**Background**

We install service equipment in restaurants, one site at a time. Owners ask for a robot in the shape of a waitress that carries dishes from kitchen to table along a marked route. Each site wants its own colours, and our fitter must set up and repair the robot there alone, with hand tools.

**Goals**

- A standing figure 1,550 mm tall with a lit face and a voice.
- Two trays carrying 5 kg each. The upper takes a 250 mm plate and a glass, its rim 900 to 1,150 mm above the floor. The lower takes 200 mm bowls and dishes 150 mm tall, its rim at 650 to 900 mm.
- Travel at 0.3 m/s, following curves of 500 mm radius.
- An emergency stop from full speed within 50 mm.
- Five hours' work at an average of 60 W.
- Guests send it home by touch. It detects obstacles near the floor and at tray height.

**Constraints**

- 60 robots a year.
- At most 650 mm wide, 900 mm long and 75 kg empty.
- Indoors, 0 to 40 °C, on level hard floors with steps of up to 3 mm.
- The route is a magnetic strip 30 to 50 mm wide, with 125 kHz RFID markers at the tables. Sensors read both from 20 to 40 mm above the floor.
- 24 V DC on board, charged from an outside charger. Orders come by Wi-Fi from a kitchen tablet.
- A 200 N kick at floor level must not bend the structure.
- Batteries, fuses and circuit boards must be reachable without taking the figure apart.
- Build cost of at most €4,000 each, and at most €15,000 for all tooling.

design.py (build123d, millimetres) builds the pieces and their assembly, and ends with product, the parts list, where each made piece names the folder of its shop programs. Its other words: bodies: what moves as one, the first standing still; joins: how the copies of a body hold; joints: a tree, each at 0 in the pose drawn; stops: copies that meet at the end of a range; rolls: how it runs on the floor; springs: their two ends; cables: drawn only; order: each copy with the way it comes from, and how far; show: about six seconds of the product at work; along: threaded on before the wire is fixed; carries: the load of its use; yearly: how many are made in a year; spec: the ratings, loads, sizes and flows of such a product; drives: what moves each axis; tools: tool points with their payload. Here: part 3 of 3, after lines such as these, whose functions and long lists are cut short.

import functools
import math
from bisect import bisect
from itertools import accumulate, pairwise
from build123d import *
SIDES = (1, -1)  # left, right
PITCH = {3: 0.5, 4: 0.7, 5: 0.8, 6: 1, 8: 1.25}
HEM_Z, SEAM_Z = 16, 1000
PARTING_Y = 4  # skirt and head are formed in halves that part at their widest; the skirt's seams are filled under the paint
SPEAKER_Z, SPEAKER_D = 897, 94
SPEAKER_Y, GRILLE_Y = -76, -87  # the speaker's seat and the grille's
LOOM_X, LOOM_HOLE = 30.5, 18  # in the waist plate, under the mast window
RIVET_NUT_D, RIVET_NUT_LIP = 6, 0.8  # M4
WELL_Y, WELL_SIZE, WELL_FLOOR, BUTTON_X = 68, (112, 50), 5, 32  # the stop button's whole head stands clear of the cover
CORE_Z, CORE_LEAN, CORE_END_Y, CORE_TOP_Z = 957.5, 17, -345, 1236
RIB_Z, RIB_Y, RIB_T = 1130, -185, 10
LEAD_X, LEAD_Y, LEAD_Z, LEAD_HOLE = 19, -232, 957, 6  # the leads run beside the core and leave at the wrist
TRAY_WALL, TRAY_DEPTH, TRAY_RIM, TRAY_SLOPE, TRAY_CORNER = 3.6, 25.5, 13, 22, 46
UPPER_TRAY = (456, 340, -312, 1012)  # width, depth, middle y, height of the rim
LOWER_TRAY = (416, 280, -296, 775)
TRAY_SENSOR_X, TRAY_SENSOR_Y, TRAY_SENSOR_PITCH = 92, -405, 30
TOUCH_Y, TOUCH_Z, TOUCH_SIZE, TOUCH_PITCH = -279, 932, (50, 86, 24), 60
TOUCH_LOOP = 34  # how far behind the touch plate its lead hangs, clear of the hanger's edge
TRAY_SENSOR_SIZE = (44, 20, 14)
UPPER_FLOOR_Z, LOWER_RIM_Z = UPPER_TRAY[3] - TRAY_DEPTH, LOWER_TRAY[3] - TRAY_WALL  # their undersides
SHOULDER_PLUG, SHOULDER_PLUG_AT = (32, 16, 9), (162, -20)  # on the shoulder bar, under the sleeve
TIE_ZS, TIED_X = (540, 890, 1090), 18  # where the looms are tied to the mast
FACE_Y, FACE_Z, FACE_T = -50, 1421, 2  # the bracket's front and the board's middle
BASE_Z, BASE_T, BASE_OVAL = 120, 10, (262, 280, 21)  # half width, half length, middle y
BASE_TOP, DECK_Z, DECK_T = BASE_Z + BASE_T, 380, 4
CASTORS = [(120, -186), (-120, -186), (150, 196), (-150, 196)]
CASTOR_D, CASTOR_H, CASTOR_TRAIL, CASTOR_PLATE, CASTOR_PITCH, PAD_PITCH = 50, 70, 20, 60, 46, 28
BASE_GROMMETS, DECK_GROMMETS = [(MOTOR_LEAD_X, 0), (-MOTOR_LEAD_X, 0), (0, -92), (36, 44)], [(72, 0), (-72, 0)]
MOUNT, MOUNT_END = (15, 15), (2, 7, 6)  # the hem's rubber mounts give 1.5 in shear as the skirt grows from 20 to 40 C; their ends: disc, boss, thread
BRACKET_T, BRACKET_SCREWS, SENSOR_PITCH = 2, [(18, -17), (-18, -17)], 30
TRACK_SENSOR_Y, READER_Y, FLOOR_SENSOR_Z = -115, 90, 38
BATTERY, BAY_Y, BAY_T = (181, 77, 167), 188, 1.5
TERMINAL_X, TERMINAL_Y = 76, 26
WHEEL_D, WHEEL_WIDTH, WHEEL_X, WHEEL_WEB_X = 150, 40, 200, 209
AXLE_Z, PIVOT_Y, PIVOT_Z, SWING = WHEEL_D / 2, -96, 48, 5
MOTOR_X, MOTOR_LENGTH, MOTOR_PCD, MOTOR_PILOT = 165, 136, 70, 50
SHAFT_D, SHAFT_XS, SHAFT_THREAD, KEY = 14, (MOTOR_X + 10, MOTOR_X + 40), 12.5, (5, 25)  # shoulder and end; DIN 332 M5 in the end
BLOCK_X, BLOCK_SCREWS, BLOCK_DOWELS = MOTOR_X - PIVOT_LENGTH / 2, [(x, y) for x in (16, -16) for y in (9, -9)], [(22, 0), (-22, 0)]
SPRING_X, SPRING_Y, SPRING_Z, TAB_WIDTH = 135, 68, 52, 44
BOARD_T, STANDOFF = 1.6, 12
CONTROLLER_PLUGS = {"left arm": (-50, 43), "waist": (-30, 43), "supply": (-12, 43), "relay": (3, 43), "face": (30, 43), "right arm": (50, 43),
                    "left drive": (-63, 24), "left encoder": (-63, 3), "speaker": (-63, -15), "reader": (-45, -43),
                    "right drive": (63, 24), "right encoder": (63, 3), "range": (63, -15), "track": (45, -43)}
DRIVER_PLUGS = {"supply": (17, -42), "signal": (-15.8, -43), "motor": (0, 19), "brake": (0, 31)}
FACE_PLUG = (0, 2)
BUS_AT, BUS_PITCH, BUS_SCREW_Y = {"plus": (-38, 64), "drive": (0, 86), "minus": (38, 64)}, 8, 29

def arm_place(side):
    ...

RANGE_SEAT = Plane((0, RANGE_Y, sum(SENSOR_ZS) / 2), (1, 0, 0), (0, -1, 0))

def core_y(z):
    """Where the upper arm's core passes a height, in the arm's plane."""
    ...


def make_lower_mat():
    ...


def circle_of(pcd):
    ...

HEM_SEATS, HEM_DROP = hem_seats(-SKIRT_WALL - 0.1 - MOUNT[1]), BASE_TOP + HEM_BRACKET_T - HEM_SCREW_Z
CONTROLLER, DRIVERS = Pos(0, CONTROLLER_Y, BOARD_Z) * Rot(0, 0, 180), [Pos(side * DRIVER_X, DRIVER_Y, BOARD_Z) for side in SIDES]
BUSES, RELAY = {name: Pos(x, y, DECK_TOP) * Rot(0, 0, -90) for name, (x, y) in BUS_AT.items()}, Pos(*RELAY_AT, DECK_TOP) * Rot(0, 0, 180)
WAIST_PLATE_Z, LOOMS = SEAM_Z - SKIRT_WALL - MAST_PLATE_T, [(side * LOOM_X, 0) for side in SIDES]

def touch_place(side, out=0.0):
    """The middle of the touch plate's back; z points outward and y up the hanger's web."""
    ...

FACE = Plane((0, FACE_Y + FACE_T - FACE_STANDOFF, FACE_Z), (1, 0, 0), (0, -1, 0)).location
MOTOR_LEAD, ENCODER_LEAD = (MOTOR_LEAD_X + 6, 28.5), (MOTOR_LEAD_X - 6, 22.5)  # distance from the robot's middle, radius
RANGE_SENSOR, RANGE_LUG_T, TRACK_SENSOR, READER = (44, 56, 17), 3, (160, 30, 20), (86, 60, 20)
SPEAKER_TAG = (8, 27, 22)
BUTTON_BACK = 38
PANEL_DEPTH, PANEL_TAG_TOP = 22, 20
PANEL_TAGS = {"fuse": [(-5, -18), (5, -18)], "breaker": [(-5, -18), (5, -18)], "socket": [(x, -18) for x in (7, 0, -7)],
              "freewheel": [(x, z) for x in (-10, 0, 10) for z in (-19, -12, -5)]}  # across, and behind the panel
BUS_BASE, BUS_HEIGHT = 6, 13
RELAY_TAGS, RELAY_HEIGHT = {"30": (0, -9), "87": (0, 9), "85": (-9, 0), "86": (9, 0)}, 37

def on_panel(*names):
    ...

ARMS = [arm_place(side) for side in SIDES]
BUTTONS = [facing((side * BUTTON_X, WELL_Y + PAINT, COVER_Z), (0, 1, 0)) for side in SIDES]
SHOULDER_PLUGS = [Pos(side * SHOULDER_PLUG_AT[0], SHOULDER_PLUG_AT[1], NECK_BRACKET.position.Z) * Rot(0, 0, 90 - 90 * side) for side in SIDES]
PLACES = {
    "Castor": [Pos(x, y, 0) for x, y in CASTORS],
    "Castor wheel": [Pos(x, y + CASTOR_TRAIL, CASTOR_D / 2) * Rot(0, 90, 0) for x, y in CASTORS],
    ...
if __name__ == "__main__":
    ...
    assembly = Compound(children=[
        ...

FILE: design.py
        Pos(0, LOWER_TRAY[2], LOWER_TRAY[3] - TRAY_DEPTH + TRAY_WALL) * make_lower_mat(),  # Lower mat-1
    ])


# ---- The product

def made(name, material, finish, folder=None):
    return {name: {"folder": folder or name.lower().replace(" ", "_"), "material": material, "finish": finish}}


def bought(name, what, finish=None, **words):
    return {name: {"bought": what, **({"finish": finish} if finish else {}), **words}}


def thread(d, start, end, male=False, pitch=None):
    return {"male": male, "d": d, "pitch": pitch or PITCH[d], "from": list(start), "to": list(end)}


def copies(name, *numbers):
    """The named copies of a piece, or all that PLACES lists."""
    return [f"{name}-{n}" for n in numbers or range(1, len(PLACES[name]) + 1)]


def share(name, k, each):
    """The copies that go with the k-th of several like groups."""
    return copies(name, *range((k - 1) * each + 1, k * each + 1))


def xyz(vector):
    return [round(v, 3) + 0.0 for v in vector]


def put(names, way=None, travel=40, **words):
    return {"put": names.split(" + ") if isinstance(names, str) else names, **({"from": xyz(way), "travel": travel} if way else {}), **words}


def fit(names, way=1, travel=35):
    """Steps that bring fasteners in along their own axes."""
    steps = {}
    for copy in copies(names) if isinstance(names, str) else names:
        name, number = copy.rsplit("-", 1)
        steps.setdefault(tuple(xyz(Plane(PLACES[name][int(number) - 1]).z_dir * way)), []).append(copy)
    return [put(group, direction, travel) for direction, group in steps.items()]


def aside(name, steps, way=None, travel=40, **words):
    """What is built up on the bench and then put in as one."""
    return [{"group": name, "steps": steps}, put([f"@{name}"], way, travel, **words)]


UP, UNDER, FRONT, BACK = (0, 0, 1), (0, 0, -1), (0, -1, 0), (0, 1, 0)
HANDS = [(1, 1, "left"), (2, -1, "right")]  # number, side, word
FOUR, SKIRT = (1, 2, 3, 4), ["Skirt front-1", "Skirt rear-1"]
STEEL, S355, SHEET, FREE_CUTTING = "mild steel S235", "structural steel S355", "steel DC01", "free-cutting steel 11SMnPb30"
ALLOY, BAR = "aluminium 5052-H32", "aluminium 6061-T6"
WHITE, YELLOW, BLACK, ZINC, ANODISED = "white paint", "#f0b400 paint", "black paint", "zinc steel", "aluminium"
MOTOR_NAME = "planetary gear motor 24 V 60 W 3000 rpm 50:1, radial load 500 N, brushed DC with thermal cut-out, suppression capacitors and 500-line encoder"
CASTOR_NAME, WHEEL_NAME = "swivel castor 50 mm, ball race, polyurethane tread, 50 kg", "drive wheel 150 x 40, polyurethane on aluminium"
MOUNT_NAME, PLUG_NAME = "rubber mount 15 x 15, M4 female at both ends", "in-line plug and socket, 5 poles, 3 A, keyed and latching, with adhesive foot"
TOUCH_NAME = "touch exit switch 24 V with blue lamp, surface box 86 x 50"
SENSOR_THREADS = [thread(4, (way * SENSOR_PITCH / 2, 0, 0), (way * SENSOR_PITCH / 2, 8, 0)) for way in SIDES]
STANDARD = {  # thread lock: DIN 267-27; nylon patch, where the screw passes plastic: DIN 267-28
    "ISO4762 M5x12": ["Motor screw, thread lock", "Hub screw, thread lock"], "ISO4762 M6x12": ["Castor screw, thread lock", "Wheel screw, thread lock"],
    "ISO4762 M6x16": ["Waist screw, nylon patch"], "ISO4762 M6x20": ["Block screw, thread lock", "Guide screw, thread lock"], "ISO4762 M6x30": ["Bar screw, thread lock"],
    "ISO4762 M8x20": ["Pivot screw, thread lock", "Foot screw"], "ISO4762 M8x25": ["Pad screw, thread lock", "Post screw, thread lock", "Shoulder screw, thread lock"],
    "ISO7380 M3x6": ["Board screw"],
    "ISO7380 M4x8": ["Bracket screw, thread lock", "Mount screw, thread lock", "Skirt screw, nylon patch", "Sensor screw", "Face screw", "Touch screw"],
    "ISO7380 M4x12": ["Hem screw, thread lock", "Cover screw, nylon patch", "Sleeve screw, nylon patch", "Rim screw"],
    "ISO7380 M4x16": ["Deck screw"], "ISO7380 M5x6": ["Strap screw, thread lock"],
    "ISO7380 M5x12": ["Neck screw, nylon patch"], "ISO10642 M4x10": ["Tray sensor screw", "Hanger screw, thread lock"], "ISO10642 M4x16": ["Palm screw, nylon patch"],
    "TAPPING 2.9x9.5": ["Speaker screw", "Range screw"], "ISO2338 5x12": ["Dowel"],
    "ISO10511 M4": ["Deck nut", "Rim nut"], "ISO7040 M5": ["Bay nut"], "ISO7040 M8": ["Foot nut"], "ISO7089 M8": ["Pivot washer"],
    "CLINCH M5": ["Strap nut", "Neck nut"], "STUD M5x20": ["Bay stud"], "INSERT M4x6": ["Neck insert"],
    "STANDOFF M3x12": ["Deck standoff"], "STANDOFF M3x8": ["Face standoff"], "STANDOFF M4x8": ["Ear standoff"]}

PIECES = {
    **made("Skirt front", "ABS", WHITE), **made("Skirt rear", "ABS", WHITE), **made("Seam batten", "ABS", "white plastic"),
    **made("Waist flange", "PETG", "black plastic"), **made("Sensor holder", "PETG", "black plastic"),
    **made("Torso", "PA6", WHITE), **made("Hatch", "ABS", WHITE), **made("Waist cover", "PETG", WHITE),
    **made("Jacket left", "ABS", YELLOW), **made("Jacket right", "ABS", YELLOW), **made("Sleeve left", "resin", YELLOW), **made("Sleeve right", "resin", YELLOW),
    **made("Belt front", "PETG", YELLOW), **made("Belt rear", "PETG", YELLOW), **made("Speaker ring", "PETG", "black plastic"), **made("Grille", SHEET, BLACK),
    **made("Neck", "PETG", "grey paint"), **made("Head front", "ABS", WHITE), **made("Head rear", "ABS", WHITE), **made("Visor", "acrylic", "dark red clear"),
    **made("Arm shell left", "ABS", WHITE), **made("Arm shell right", "ABS", WHITE), **made("Upper rib", "PETG", "black plastic"), **made("Lower rib", "PETG", "black plastic"),
    **made("Upper tray", "ABS", "white plastic"), **made("Lower tray", "ABS", "white plastic"), **made("Upper mat", "rubber", "black rubber"), **made("Lower mat", "rubber", "black rubber"),
    **made("Hanger left", ALLOY, WHITE), **made("Hanger right", ALLOY, WHITE),
    **made("Base plate", STEEL, BLACK), **made("Top deck", STEEL, ZINC), **made("Castor pad", BAR, ANODISED), **made("Side foot", BAR, ANODISED), **made("Post", FREE_CUTTING, ZINC),
    **made("Hem bracket", STEEL, ZINC), **made("Sensor bracket", ALLOY, ANODISED), **made("Rear panel", ALLOY, ANODISED),
    **made("Battery bay", SHEET, ZINC), **made("Battery strap", SHEET, ZINC),
    **made("Swing arm left", S355, ZINC), **made("Swing arm right", S355, ZINC), **made("Pivot block", BAR, ANODISED), **made("Pivot pin", "steel C45", "blackened steel"),
    **made("Wheel hub", "steel C45", "blackened steel"),
    **made("Spring guide", FREE_CUTTING, ZINC), **made("Spring", "spring steel", "blackened steel"),
    **{name: made(name, "rubber", "black rubber", "buffer")[name] for name in ("Bump buffer", "Droop buffer")},
    **made("Mast", STEEL, BLACK), **made("Mast foot", STEEL, BLACK), **made("Waist plate", STEEL, BLACK), **made("Mast head", STEEL, BLACK),
    **made("Shoulder bar", BAR, ANODISED), **made("Arm core", S355, BLACK), **made("Shoulder lug", S355, BLACK), **made("Palm bar", STEEL, BLACK),
    **made("Neck bracket", STEEL, ZINC), **made("Head bracket", ALLOY, BLACK),
    **made("Controller board", "FR4", "green plastic"), **made("Driver board", "FR4", "green plastic"), **made("Face board", "FR4", "black plastic"),
    **{name: {"bought": what} for what, names in STANDARD.items() for name in names},
    **bought("Hem mount", MOUNT_NAME, "black rubber", material="rubber", grams=2),
    **bought("Mount end", MOUNT_NAME, ZINC, material="steel", grams=3, threads=[thread(4, (0, 0, 0), (0, 0, MOUNT_END[2]))]),
    **bought("Battery pad", "self-adhesive EPDM foam pad 40 x 20 x 15", "black rubber", material="foam", grams=1),
    **bought("Head screw, nylon patch", "ISO7380 M4x8", "blackened steel"),
    **bought("Wrist grommet", "open grommet for a 6 hole, bore 3", "black rubber", material="rubber", grams=0.2),
    **bought("Cable tie", "cable tie 200 x 4.8", "black plastic", material="PA6", grams=1, flexible=True),
    **bought("Guide washer", "large washer ISO 7094 M6", ZINC, material="steel", grams=5), **bought("Waist washer", "large washer ISO 7094 M6", ZINC, material="steel", grams=5),
    **bought("Rivet nut", "rivet nut M4, small head", ZINC, material="steel", grams=1.3, threads=[thread(4, (0, 0, RIVET_NUT_LIP), (0, 0, -10))]),
    **bought("Hub washer", "large washer ISO 7094 M5", ZINC, material="steel", grams=4),
    **bought("Shoulder dowel", "hollow dowel 10 x 8.4 x 12", "steel", material="steel", grams=2),
    **bought("Shoulder socket", PLUG_NAME, "black plastic", material="PA6", grams=3), **bought("Shoulder plug", PLUG_NAME, "black plastic", material="PA6", grams=2),
    **bought("Key", "parallel key DIN 6885 A 5 x 5 x 25", "steel", material="steel", grams=5),
    **bought("Pivot bush", "flanged oil-filled bronze bush 16 x 20 x 22", "bronze", material="sintered bronze", grams=20),
    **bought("Grommet", "open grommet for a 30 hole in 4 sheet", "black rubber", material="rubber", grams=3),
    **bought("Waist grommet", "slit grommet for an 18 hole in 6 plate", "black rubber", material="rubber", grams=2),
    **bought("Base grommet", "open grommet for a 30 hole in 10 plate", "black rubber", material="rubber", grams=5),
    **bought("Gear motor", MOTOR_NAME, "dark grey paint", material="steel", grams=1750,
             threads=[thread(5, (x, y, MOTOR_X), (x, y, MOTOR_X - 10)) for x, y in circle_of(MOTOR_PCD)]),
    **bought("Motor shaft", MOTOR_NAME, "steel", material="steel", grams=150, threads=[thread(5, (0, 0, SHAFT_XS[1]), (0, 0, SHAFT_XS[1] - SHAFT_THREAD))]),
    **bought("Wheel centre", WHEEL_NAME, ANODISED, material="aluminium", grams=390), **bought("Tyre", WHEEL_NAME, "dark grey rubber", material="polyurethane rubber", grams=250),
    **bought("Castor plate", CASTOR_NAME, ZINC, material="steel", grams=120), **bought("Castor fork", CASTOR_NAME, ZINC, material="steel", grams=110),
    **bought("Castor wheel", CASTOR_NAME, "grey rubber", material="polyurethane rubber", grams=40),
    **bought("Battery", "sealed lead-acid battery 12 V 22 Ah, 181 x 77 x 167", "dark grey plastic", material="ABS", grams=6300),
    **bought("Range sensor", "laser obstacle sensor 3 m, 5 V, serial", "black plastic", material="ABS", grams=50),
    **bought("Track sensor", "magnetic guide sensor, 16 points, 24 V, serial", "black paint", material="aluminium", grams=160, threads=SENSOR_THREADS),
    **bought("Marker reader", "RFID reader 125 kHz, 5 V, serial", "grey plastic", material="ABS", grams=110, threads=SENSOR_THREADS),
    **bought("Tray sensor", "infrared obstacle sensor 0.3 m, 5 V, open collector", "black plastic", material="ABS", grams=15,
             threads=[thread(4, (way * TRAY_SENSOR_PITCH / 2, 0, 0), (way * TRAY_SENSOR_PITCH / 2, 0, -9)) for way in SIDES]),
    **bought("Touch switch", TOUCH_NAME, "silver paint", material="zinc", grams=120,
             threads=[thread(4, (0, way * TOUCH_PITCH / 2, 0), (0, way * TOUCH_PITCH / 2, 8)) for way in SIDES]),
    **bought("Touch face", TOUCH_NAME, "black plastic", material="acrylic", grams=10), **bought("Touch light", TOUCH_NAME, "#2850ff plastic", material="acrylic", grams=1),
    **bought("Speaker", "loudspeaker 3 inch, 4 ohm 3 W", "black paint", material="steel", grams=150),
    **bought("Stop button", "emergency stop button 22 mm, latching, two normally closed contacts, 24 V 3 A", "red plastic", material="PC", grams=50, threads=[thread(22, (0, 0, 0), (0, 0, -20), True, 1)]),
    **bought("Power button", "latching push switch 22 mm with lamp, 24 V 5 A", "stainless steel", material="stainless steel", grams=35, threads=[thread(22, (0, 0, 0), (0, 0, -20), True, 1)]),
    **bought("Button nut", "panel nut M22 x 1", "nickel", material="brass", grams=5, threads=[thread(22, (0, 0, 0), (0, 0, 3), pitch=1)]),
    **bought("Charge socket", "charging socket XLR, 3 poles, 16 A", "black plastic", material="PA6", grams=25, threads=[thread(22, (0, 0, 0), (0, 0, 20), True, 1)]),
    **bought("Socket nut", "panel nut M22 x 1", "nickel", material="brass", grams=5, threads=[thread(22, (0, 0, 0), (0, 0, 3), pitch=1)]),
    **bought("Freewheel switch", "changeover toggle switch, 3 poles, on-on, 15 A 28 V DC", "black plastic", material="PA6", grams=40, threads=[thread(12, (0, 0, 0), (0, 0, 8), True, 1)]),
    **bought("Breaker", "thermal circuit breaker 15 A 32 V DC, push to reset", "black plastic", material="PA6", grams=20, threads=[thread(12, (0, 0, 0), (0, 0, 8), True, 1)]),
    **bought("Fuse holder", "panel fuse holder with fuse 5 x 20, 6.3 A", "black plastic", material="PA6", grams=10, threads=[thread(12, (0, 0, 0), (0, 0, 8), True, 1)]),
    **bought("Panel nut", "panel nut M12 x 1", "nickel", material="brass", grams=2, threads=[thread(12, (0, 0, 0), (0, 0, 3), pitch=1)]),
    **bought("Bus block", "bus bar terminal block, 6 screws, 50 A", "black plastic", material="PA6", grams=35),
    **bought("Drive relay", "normally open relay 24 V 30 A with mounting tab", "black plastic", material="PA6", grams=35),
}

BODIES, JOINTS, STOPS, SPRING_ENDS, DRIVES, WHEELS, JOINS = {"frame": []}, [], [], [], [], [], []
for n, side, word in HANDS:
    arm, wheel = f"{word} swing arm", f"{word} wheel"
    BODIES[arm] = [f"Swing arm {word}-1", f"Pivot pin-{n}", f"Gear motor-{n}", *share("Pivot washer", n, 2), *share("Pivot screw, thread lock", n, 2),
                   *share("Motor screw, thread lock", n, 4)]
    BODIES[wheel] = [*(f"{name}-{n}" for name in ("Wheel hub", "Motor shaft", "Key", "Hub washer", "Hub screw, thread lock", "Wheel centre", "Tyre")),
                     *share("Wheel screw, thread lock", n, 4)]
    JOINTS += [{"name": f"{word} suspension", "type": "hinge", "on": "frame", "moves": arm, "at": [side * BLOCK_X, PIVOT_Y, PIVOT_Z], "axis": [1, 0, 0],
                "range": [-SWING, SWING], "holds_by": "load"},  # sprung: the floor moves it, and below 0 it follows a dip
               {"name": wheel, "type": "hinge", "on": arm, "moves": wheel, "at": [side * WHEEL_X, 0, AXLE_Z], "axis": [1, 0, 0]}]
    STOPS += [{"joint": f"{word} suspension", "at": way * SWING, "between": [f"Swing arm {word}-1", f"{buffer}-{n}"]} for way, buffer in ((1, "Bump buffer"), (-1, "Droop buffer"))]
    SPRING_ENDS += [{"copy": f"Spring-{n}", "from": [arm, [side * SPRING_X, SPRING_Y, SPRING_Z]], "to": ["frame", [side * SPRING_X, SPRING_Y, BASE_Z]]}]
    DRIVES += [{"joint": wheel, "by": [f"Gear motor-{n}", f"Motor shaft-{n}"], "rated": 7, "peak": 14, "speed": 360, "brake": False}]  # 0.056 N m/A x 50 x 0.75, at 3.3 and 6.7 A
    WHEELS += [[wheel, f"Tyre-{n}"]]
    JOINS += [[piece, f"Pivot block-{n}", "press"] for piece in share("Pivot bush", n, 2) + share("Dowel", n, 2)]
    JOINS += [[dowel, "Shoulder bar-1", "press"] for dowel in share("Shoulder dowel", n, 2)]
    JOINS += [[f"Dowel-{n + 4}", "Mast foot-1", "press"], [f"Dowel-{n + 6}", "Mast head-1", "press"]]
    JOINS += [[f"{buffer} buffer-{n}", f"Spring guide-{n}", "press"] for buffer in ("Bump", "Droop")]
    JOINS += [[f"Jacket {word}-1", "Torso-1", "glue"]]  # elastic polyurethane on primed faces, once the torso is conditioned to room air
    JOINS += [[f"Arm shell left-{n}", f"Arm shell right-{n}", "glue"], [f"Shoulder socket-{n}", "Shoulder bar-1", "glue"]]
    JOINS += [[f"Seam batten-{n}", half, "glue"] for half in SKIRT]
    JOINS += [[grommet, f"Arm shell {half}-{n}", "snap"] for grommet, half in zip(share("Wrist grommet", n, 2), ("left", "right"))]
    JOINS += [[f"Strap nut-{n}", "Battery bay-1", "press"], [f"Neck nut-{n}", "Neck bracket-1", "press"],  # self-clinching: the sheet flows into their grooves
              *([standoff, f"Head bracket-{n}", "press"] for standoff in share("Ear standoff", n, 2))]
    JOINS += [[f"{piece}-{n}", f"Arm core-{n}", "weld"] for piece in ("Shoulder lug", "Palm bar")]  # MIG
    JOINS += [[f"{rib_name}-{n}", f"{piece}-{n}", "glue"] for rib_name in ("Upper rib", "Lower rib") for piece in ("Arm core", "Arm shell left", "Arm shell right")]
for n, (x, y) in enumerate(CASTORS, 1):
    fork, wheel = f"castor fork {n}", f"castor wheel {n}"
    BODIES[fork], BODIES[wheel] = [f"Castor fork-{n}"], [f"Castor wheel-{n}"]
    JOINTS += [{"name": f"castor swivel {n}", "type": "hinge", "on": "frame", "moves": fork, "at": [x, y, CASTOR_H], "axis": [0, 0, 1]},
               {"name": wheel, "type": "hinge", "on": fork, "moves": wheel, "at": [x, y + CASTOR_TRAIL, CASTOR_D / 2], "axis": [1, 0, 0]}]
    WHEELS += [[wheel, f"Castor wheel-{n}"]]
    JOINS += [[f"Battery pad-{n}", "Battery strap-1", "glue"], [f"Base grommet-{n}", "Base plate-1", "snap"]]
    JOINS += [[f"Bay stud-{n}", "Battery bay-1", "press"], [f"Face standoff-{n}", "Head bracket-1", "press"]]  # self-clinching
    JOINS += [[f"Neck insert-{n}", "Neck-1", "press"]]  # knurled, and melted in hot
JOINS += [[plate, "Mast-1", "weld"] for plate in ("Mast foot-1", "Waist plate-1", "Mast head-1")]  # MIG
JOINS += [[standoff, "Top deck-1", "press"] for standoff in copies("Deck standoff")]  # self-clinching
JOINS += [[nut, "Skirt rear-1", "crimp"] for nut in copies("Rivet nut")]  # drawn without the bulge that setting gives them
JOINS += [[grommet, "Top deck-1", "snap"] for grommet in copies("Grommet")] + [[grommet, "Waist plate-1", "snap"] for grommet in copies("Waist grommet")]
JOINS += [[tie, "Mast-1", "tie"] for tie in copies("Cable tie", 1, 2, 3)]  # a ratchet tie round mast and looms
JOINS += [[*SKIRT, "glue"], *(["Waist flange-1", half, "glue"] for half in SKIRT)]  # methacrylate
JOINS += [[piece, "Skirt front-1", "glue"] for piece in ("Belt front-1", "Speaker ring-1", "Sensor holder-1")]  # elastic polyurethane, on primed faces
JOINS += [["Belt rear-1", "Skirt rear-1", "glue"], ["Grille-1", "Speaker ring-1", "glue"], ["Visor-1", "Head front-1", "glue"],
          ["Upper mat-1", "Upper tray-1", "rests"], ["Lower mat-1", "Lower tray-1", "rests"]]

def drive_steps(n, side, word):
    out, inward = (side, 0, 0), (-side, 0, 0)
    motor = [put(f"Gear motor-{n} + Motor shaft-{n}"), put(f"Key-{n}", UNDER, 10)]
    pivot_group = [put(f"Pivot block-{n}"), *fit(share("Pivot bush", n, 2)), *fit(share("Dowel", n, 2), travel=10), put(f"Pivot pin-{n}", out, 70)]
    return [put(f"Swing arm {word}-1"), *aside(f"{word} motor", motor, inward, 50), *fit(share("Motor screw, thread lock", n, 4), travel=25),
            put(f"Wheel hub-{n}", out), *fit([f"Hub washer-{n}"]), *fit([f"Hub screw, thread lock-{n}"]),
            *aside(f"{word} tyre", [put(f"Wheel centre-{n} + Tyre-{n}")], out, 50), *fit(share("Wheel screw, thread lock", n, 4)),
            *aside(f"{word} pivot", pivot_group, UP, 70), *fit(share("Pivot washer", n, 2)), *fit(share("Pivot screw, thread lock", n, 2)), put(f"Spring-{n}", UP)]


def arm_steps(n):
    across = Plane(ARMS[n - 1]).x_dir
    return [put(f"Arm core-{n}"), put(f"Shoulder lug-{n}", UP), put(f"Palm bar-{n}", UP), put(f"Upper rib-{n} + Lower rib-{n}", -across, 50),
            put(f"Arm shell left-{n}", across, 50), put(f"Arm shell right-{n}", -across, 50), *fit(share("Wrist grommet", n, 2), travel=10)]


# Cables have no steps, simplified. They are laid in this order:
#   Each arm's two leads go in before its shells are bonded: bare-ended out of the wrist grommets, with their common plug out of the arm's top.
#   The two arm looms and the face's lead are tied to the mast, and their upper ends pass the windows of skirt and torso with the mast's head.
#   The leads of speaker, range sensor and waist cover come with the skirt, and are plugged in at the hatch.
# For service an arm comes off with its sleeve's screw, its plug and two shoulder screws. The whole figure lifts off the base
# with its plugs, the four foot screws behind the hatch and the four screws in the hem.
ORDER = [put("Base plate-1"), *fit("Base grommet", travel=18)]
for n in FOUR:
    ORDER += aside(f"castor {n}", [put(f"Castor pad-{n}"), put(f"Castor plate-{n} + Castor fork-{n} + Castor wheel-{n}", UNDER), *fit(share("Castor screw, thread lock", n, 4))], UNDER)
ORDER += [put(copies("Side foot", 1, 2), UNDER), *fit("Pad screw, thread lock"), put(copies("Post", *FOUR), UP), *fit(copies("Post screw, thread lock", *FOUR)),
          put(copies("Spring guide", 1, 2), UNDER), *fit(copies("Guide screw, thread lock", 1, 2)), put(copies("Bump buffer"), UNDER, 60)]
for n, side, word in HANDS:
    ORDER += aside(f"{word} drive", drive_steps(n, side, word), UNDER, 130)
ORDER += [*fit("Block screw, thread lock"), put(copies("Droop buffer"), UNDER, 15), *fit("Guide washer", travel=15), *fit(copies("Guide screw, thread lock", 3, 4), travel=25)]
for n, name in enumerate(("Track sensor", "Marker reader"), 1):
    ORDER += aside(name.lower(), [put(f"Sensor bracket-{n}"), put(f"{name}-1", BACK), *fit(share("Sensor screw", n, 2))], UNDER)
for n in FOUR:
    ORDER += aside(f"hem bracket {n}", [put(f"Hem bracket-{n}"), put([f"Hem mount-{n}", *share("Mount end", n, 2)], Plane(HEM_SEATS[n - 1]).z_dir),
                                        *fit([f"Mount screw, thread lock-{n}"])], path=[xyz(Plane(HEM_SEATS[n - 1]).z_dir * 60)])
ORDER += [
    *aside("rear panel", [put("Rear panel-1"), put("Charge socket-1 + Breaker-1 + Fuse holder-1 + Freewheel switch-1", FRONT), *fit("Socket nut"), *fit("Panel nut")], UP),
    *fit("Hem screw, thread lock"), *fit("Bracket screw, thread lock"),
    *aside("battery bay", [put("Battery bay-1"), *fit("Bay stud", -1), *fit("Strap nut")], UP), *fit("Bay nut"),
    put(copies("Battery"), UP, 190), *aside("battery strap", [put("Battery strap-1"), put(copies("Battery pad"), UNDER)], UP, 80), *fit("Strap screw, thread lock"),
    *aside("mast", [*aside("mast weldment", [put("Mast-1"), put("Waist plate-1", UP, 230), put("Mast foot-1", UNDER), put("Mast head-1", UP),
                                             *fit(copies("Dowel", 5, 6, 7, 8), travel=12), *fit("Waist grommet", travel=14)]),
                    *aside("top deck", [put("Top deck-1"), *fit("Deck standoff", -1), *fit("Grommet", travel=12),
                                        put([*copies("Bus block", 1, 2, 3), "Drive relay-1"], UP), *fit("Deck screw"), *fit("Deck nut"),
                                        put("Controller board-1 + Driver board-1 + Driver board-2", UP), *fit(copies("Board screw", *range(1, 13)))], UNDER),
                    *fit("Foot screw"), *fit("Foot nut")], UP),
    *fit(copies("Post screw, thread lock", 5, 6, 7, 8)), put(copies("Cable tie", 1, 2, 3), in_place="tied"),
    *aside("skirt", [put("Skirt front-1"), put("Sensor holder-1", BACK), put("Range sensor-1", BACK), *fit("Range screw"),
                     *aside("speaker", [put("Speaker ring-1"), put("Grille-1", FRONT), put("Speaker-1", BACK), *fit("Speaker screw")], BACK, 120),
                     put(copies("Seam batten", 1, 2), BACK), put("Waist flange-1", BACK, 130), put("Skirt rear-1", BACK, 90), *fit("Rivet nut", travel=15),
                     put("Belt front-1", FRONT, 120), put("Belt rear-1", BACK, 150)], UP, 1220),
    *fit("Skirt screw, nylon patch"),
    *aside("waist cover", [put("Waist cover-1"), put("Stop button-1 + Power button-1", BACK, 50), *fit("Button nut", travel=45)], BACK, 90),
    put("Hatch-1", BACK), *fit("Cover screw, nylon patch"),
    put("Torso-1", UP, 240), put("Jacket left-1", (1, 0, 0), 170), put("Jacket right-1", (-1, 0, 0), 170), *fit("Waist washer"), *fit("Waist screw, nylon patch"),
    *aside("shoulder bar", [put("Shoulder bar-1"), *fit("Shoulder dowel", travel=15)], path=[[0, 0, 7], [380, 0, 0]]),
    *aside("neck bracket", [put("Neck bracket-1"), *fit("Neck nut")], UP, 80), *fit("Bar screw, thread lock")]
for n, side, word in HANDS:
    ORDER += [*aside(f"{word} arm", arm_steps(n), Plane(ARMS[n - 1]).x_dir * side, 60), *fit(share("Shoulder screw, thread lock", n, 2)),
              put(f"Shoulder socket-{n} + Shoulder plug-{n}", path=[[0, 0, 2], [side * 60, 0, 5]]),
              put(f"Sleeve {word}-1", path=[[side * 16, 0, 0], [side * 110, 0, 30]]), *fit([f"Sleeve screw, nylon patch-{n}"], travel=90)]
    ORDER += aside(f"{word} hanger", [put(f"Hanger {word}-1"), put(f"Touch switch-{n} + Touch face-{n} + Touch light-{n}", (side, 0, 0)), *fit(share("Touch screw", n, 2))],
                   (side, 0, 0), 130)
    ORDER += fit(share("Hanger screw, thread lock", n, 2))
ORDER += [
    *aside("neck", [put("Neck-1"), *fit("Neck insert")], UP, 80), *fit("Neck screw, nylon patch"),
    *aside("face", [put("Head bracket-1"), *fit("Face standoff", -1), *fit(share("Ear standoff", 1, 2), -1), put("Face board-1", FRONT),
                    *fit(copies("Board screw", 13, 14, 15, 16))], UP),
    *aside("nape", [put("Head bracket-2"), *fit(share("Ear standoff", 2, 2), -1)], UP), *fit("Face screw"),
    *aside("head front", [put("Head front-1"), put("Visor-1", BACK, 110)], FRONT, 110), put("Head rear-1", BACK, 110), *fit("Head screw, nylon patch"),
    *aside("upper tray", [put("Upper tray-1"), put(copies("Tray sensor"), UNDER), *fit("Tray sensor screw")], UP), *fit("Palm screw, nylon patch"),
    put("Lower tray-1", path=[[0, 0, 35], [0, -320, 0]]), *fit("Rim screw"), *fit("Rim nut"), put("Upper mat-1 + Lower mat-1", UP)]


def lead(d, colour, *corners, start="frame"):
    """A cable that runs straight between corners and rounds each on a radius of three and a half diameters."""
    points = [Vector(corner) for corner in corners]
    ways = [(b - a).normalized() for a, b in pairwise(points)]
    through = [[start, xyz(points[0]), xyz(ways[0])]]
    for point, before, after in zip(points[1:-1], ways, ways[1:]):
        setback = max(3.5 * d * math.tan(math.radians(before.get_angle(after) / 2)), 1.5)
        through += [["frame", xyz(point - before * setback), xyz(before)], ["frame", xyz(point + after * setback), xyz(after)]]
    return {"d": d, "finish": f"{colour} plastic", "through": through + [["frame", xyz(points[-1]), xyz(ways[-1])]]}


def at(place, *point):
    return (place * Pos(*point)).position


def over(point, z):
    return Vector(Vector(point).X, Vector(point).Y, z)


def rise(point, z):
    """From a terminal straight up to a height."""
    return [Vector(point), over(point, z)]


def arch(d, colour, start, end, z, *between):
    return lead(d, colour, *rise(start, z), *(over(point, z) for point in between), *rise(end, z)[::-1])


def plug(name, pole=0):
    """A pole of one of the controller's plugs, counted from the plug's middle."""
    x, y = CONTROLLER_PLUGS[name]
    return at(CONTROLLER, *((x, y + 2.5 * pole) if abs(x) > 60 else (x + 2.5 * pole, y)), BOARD_T)


def driver_plug(n, name, x=0.0):
    return at(DRIVERS[n - 1], *DRIVER_PLUGS[name], BOARD_T) + (x, 0, 0)


def bus(name, screw):
    """The screws count from the right."""
    return at(BUSES[name], 0, (screw - 2.5) * BUS_PITCH, BUS_HEIGHT)


def relay_tag(name):
    return at(RELAY, *RELAY_TAGS[name], RELAY_HEIGHT)


def panel_tag(name, number):
    x, z = PANEL_TAGS[name][number - 1]
    return at(on_panel(name)[0], x, PANEL_TAG_TOP, z)


def battery_terminal(n, way):
    """Plus is 1 and minus is -1; battery 1 is the front one."""
    return at(PLACES["Battery"][n - 1], way * TERMINAL_X, -TERMINAL_Y, BATTERY[2])


def through_the_deck(side, dx, dy, z, end):
    """Up through a grommet of the top deck, across at the height z, and down to a terminal."""
    x, y = DECK_GROMMETS[side < 0]
    return [(x + dx, y + dy, DECK_Z - 30), (x + dx, y + dy, z), *rise(end, z)[::-1]]


def round_the_deck(tag, dx, x, z, end):
    """From a tag of the rear panel up behind the batteries, past the top deck's back edge at x, and down to a terminal."""
    return [*rise(tag, 205), (tag.X + dx, 273, 245), (tag.X + dx, 273, 325), (x, 208, 365), (x, 208, z), *rise(end, z)[::-1]]


def up_the_mast(name, side, y, z):
    """From a plug of the controller to the mast, up along it under its ties, and through the waist plate."""
    tied, hole = side * TIED_X, side * LOOM_X
    return [*rise(plug(name), z), (tied, y, z + 30), (tied, y, TIE_ZS[1] + 20), (hole, y, WAIST_PLATE_Z - 25), (hole, y, SEAM_Z + 25), (tied, y, TIE_ZS[2] - 20), (tied, y, TIE_ZS[2] + 25)]


def down_the_arm(side, outward):
    """From the shoulder plug over the lug into the arm, beside its core to the wrist, and out at the outer (1) or the inner (-1) hole."""
    arm, x = arm_place(side), side * outward * LEAD_X
    start = at(SHOULDER_PLUGS[side < 0], SHOULDER_PLUG[0] / 2, side * outward * 3, 5.5)
    entry = [at(arm, side * 14, y, z) for y, z in ([(-16, start.Z), (-22, 1180)] if outward > 0 else [(-24, start.Z), (-36, 1186)])]
    entry += [at(arm, -side * 14, -43, 1166)] * (outward < 0)
    return [start, start + (side * 12, 0, 0), *entry, at(arm, x, core_y(RIB_Z + 14), RIB_Z + 14), at(arm, x, core_y(RIB_Z - 20), RIB_Z - 20),
            at(arm, x, core_y(CORE_Z + 30), CORE_Z + 30), at(arm, x, core_y(CORE_Z) - 32, CORE_Z),
            at(arm, x, RIB_Y - 15, CORE_Z), at(arm, x * 0.7, LEAD_Y, LEAD_Z), at(arm, side * outward * (37 if outward > 0 else 56), LEAD_Y, LEAD_Z)]


# Supply rails
#   24 V battery: two 12 V 22 Ah in series, with the 15 A breaker as the link between them, to the plus and the minus bus. 2.5 mm2.
#   24 V drive rail, 14 A peak: plus bus, relay 87 to 30, drive bus, both driver boards. 1.5 mm2. The controller charges the drivers' 940 uF
#     through 33 ohm and closes the relay only across the last 2 V (25 A); it reads the rail, so it finds a welded contact.
#   24 V logic, 1.5 A: plus bus, the controller's blade fuse, the power button. It feeds the track sensor, the touch plates, the face and the relays' coils.
#   5 V, 2 A, from the controller's converter: range sensor, marker reader, tray sensors, audio amplifier. 3.3 V from it: processor and encoders.
#   Charging, 29 V 5 A: socket, 6.3 A fuse, battery plus. The charger's plug ties the socket's third pole to minus, which drops all three relays.
# Each motor (3.3 A lasting) hangs on its driver board by a two-core cable, and its encoder on the controller. The driver holds the current
#   to 6.8 A by itself and reports it, so that the controller stops on a blocked wheel or a collision.
# The stop button has two contacts, and either stops the robot whatever the processor does: one drops the drive relay, the other a 16 A relay
#   on each driver that takes the motor off its bridge and shorts it (5.8 A from 0.3 m/s). The processor reads the button, and waits for a new command.
# The freewheel switch opens both shorts, so that the robot can be pushed; its third pole, wired to the other throw, then closes and drops the relays as the charger does.
# Orders come from the kitchen's tablet by Wi-Fi. Each lead ends at its board in a plug that fits no socket of another kind;
#   those plugs, ring terminals and their boots are left off the cables' ends
CABLES = [
    arch(3.5, "red", battery_terminal(1, 1), panel_tag("breaker", 1), 334),
    arch(3.5, "red", panel_tag("breaker", 2), battery_terminal(2, -1), 320),
    lead(3.5, "red", *rise(battery_terminal(2, 1), 348), *through_the_deck(-1, 6, 6, 432, bus("plus", 0))),
    lead(3.5, "black", *rise(battery_terminal(1, -1), 338), *through_the_deck(-1, -1, 8.5, 438, bus("minus", 0))),
    arch(2.5, "red", panel_tag("socket", 1), panel_tag("fuse", 1), 196, (-20, 282), (-50, 282)),
    arch(2.5, "red", panel_tag("fuse", 2), battery_terminal(2, 1), 326),
    arch(2.5, "black", panel_tag("socket", 2), battery_terminal(1, -1), 328),
    arch(1.6, "blue", panel_tag("socket", 3), panel_tag("freewheel", 8), 192),
    arch(1.6, "black", panel_tag("socket", 2), panel_tag("freewheel", 9), 198),
    lead(1.6, "blue", *round_the_deck(panel_tag("freewheel", 8), 0, -25, 452, plug("relay", 1.5))),
    arch(3.5, "red", bus("plus", 1), relay_tag("87"), 446),
    arch(3.5, "red", relay_tag("30"), bus("drive", 0), 440),
    arch(2.5, "red", bus("plus", 5), plug("supply", -0.8), 428), arch(2.5, "black", bus("minus", 1), plug("supply", 0.8), 422),
    arch(1.6, "blue", plug("relay", -1.5), relay_tag("86"), 456), arch(1.6, "blue", plug("relay", -0.5), relay_tag("85"), 460),
    arch(1.6, "red", plug("relay", 0.5), bus("drive", 2), 416),
    lead(4, "grey", *rise(at(RANGE_SEAT.location, 0, RANGE_SENSOR[1] / 2, -RANGE_SENSOR[2] / 2), 250), (-45, -110, 466), *rise(plug("range"), 466)[::-1]),
    lead(4, "grey", *rise((*BASE_GROMMETS[2], FLOOR_SENSOR_Z + 10), 190), *through_the_deck(-1, 0, -8, 472, plug("track"))),
    lead(4, "grey", (BASE_GROMMETS[3][0], READER_Y, FLOOR_SENSOR_Z), *rise((*BASE_GROMMETS[3], FLOOR_SENSOR_Z), 190), *through_the_deck(1, 0, 8, 466, plug("reader"))),
    *(lead(4, "grey", *rise(plug("waist", side * 1.5), 480), (side * BUTTON_X, 30, 640), (side * BUTTON_X, 12, 860), at(button, 0, 0, -BUTTON_BACK - 18), at(button, 0, 0, -BUTTON_BACK))
      for side, button in zip(SIDES, BUTTONS)),
    *(lead(1.6, colour, *rise(plug("speaker", way * 0.5), 476), (45 + way, -20, 640),
           *rise((way * SPEAKER_TAG[0], SPEAKER_Y + SPEAKER_TAG[2], SPEAKER_Z - SPEAKER_TAG[1] - 0.4), SPEAKER_Z - 80)[::-1])
      for way, colour in ((1, "red"), (-1, "black"))),
    lead(4, "grey", *up_the_mast("face", -1, 3, 484), (-38, 32, 1190), (-38, 32, 1244), (0, PARTING_Y, 1270), (0, PARTING_Y, FACE_Z + FACE_PLUG[1]), at(FACE, *FACE_PLUG, 0))]
for n, side, word in HANDS:
    touch_entry, behind = (at(touch_place(side), side * (TOUCH_SIZE[0] / 2 + out), 11, 10) for out in (0, TOUCH_LOOP))
    socket = at(SHOULDER_PLUGS[n - 1], -SHOULDER_PLUG[0] / 2, 0, 5.5)
    CABLES += [
        arch(3, "red", bus("drive", 5 if side > 0 else 1), driver_plug(n, "supply", 2.5), 434),
        arch(3, "black", bus("minus", 6 - n), driver_plug(n, "supply", -2.5), 426 if side > 0 else 450),
        lead(6, "black", *rise((side * MOTOR_LEAD[0], 0, AXLE_Z + MOTOR_LEAD[1]), 190), *through_the_deck(side, side * 6, -1, 462, driver_plug(n, "motor")), start=f"{word} swing arm"),
        lead(4, "grey", *rise((side * ENCODER_LEAD[0], 0, AXLE_Z + ENCODER_LEAD[1]), 190), *through_the_deck(side, -side * 6, -3, 444, plug(f"{word} encoder")), start=f"{word} swing arm"),
        arch(5, "grey", plug(f"{word} drive"), driver_plug(n, "signal"), 424),
        *(lead(2.5, "white", *round_the_deck(panel_tag("freewheel", 3 * n - 1 - k), 1.5 * way, side * 92 + 1.5 * way, 430, driver_plug(n, "brake", 2.75 * way))) for k, way in ((1, -1), (0, 1))),
        lead(5, "grey", *up_the_mast(f"{word} arm", side, -2, 478), (side * 60, -42, 1190), (side * 60, -42, socket.Z), (side * 110, socket.Y, socket.Z), socket),
        lead(3, "black", *down_the_arm(side, 1), over(behind, LEAD_Z), behind, touch_entry),
        lead(3, "black", *down_the_arm(side, -1),
             (side * TRAY_SENSOR_X, TRAY_SENSOR_Y + 80, UPPER_FLOOR_Z - 7), (side * TRAY_SENSOR_X, TRAY_SENSOR_Y + TRAY_SENSOR_SIZE[1] / 2, UPPER_FLOOR_Z - 7))]

product = {
    "name": "Restaurant food serving robot",
    "yearly": 60,
    "pieces": PIECES, "bodies": BODIES, "joins": JOINS, "joints": JOINTS, "stops": STOPS, "springs": SPRING_ENDS, "drives": DRIVES,
    "rolls": {"along": [0, -1, 0], "wheels": WHEELS},
    "tools": [{"on": f"{name} tray-1", "at": [0, y, z - TRAY_DEPTH + TRAY_WALL], "payload_kg": 5} for name, (_, _, y, z) in (("Upper", UPPER_TRAY), ("Lower", LOWER_TRAY))],
    "carries": [{"on": [f"{name} mat-1"], "newtons": 50} for name in ("Upper", "Lower")],
    "cables": CABLES,
    "order": ORDER,
    "show": [{"light": True, "seconds": 0.5},
             {"move": {"roll": 600}, "seconds": 2},
             {"move": {f"castor swivel {n}": 180 for n in FOUR}, "seconds": 1},
             {"move": {"roll": 0}, "seconds": 2}],
    "spec": {"size": [None, None, 1550], "grams": 63000, "volts": 24, "watts": 60, "run_hours": 5, "celsius": [0, 40], "use": "indoor"},
}
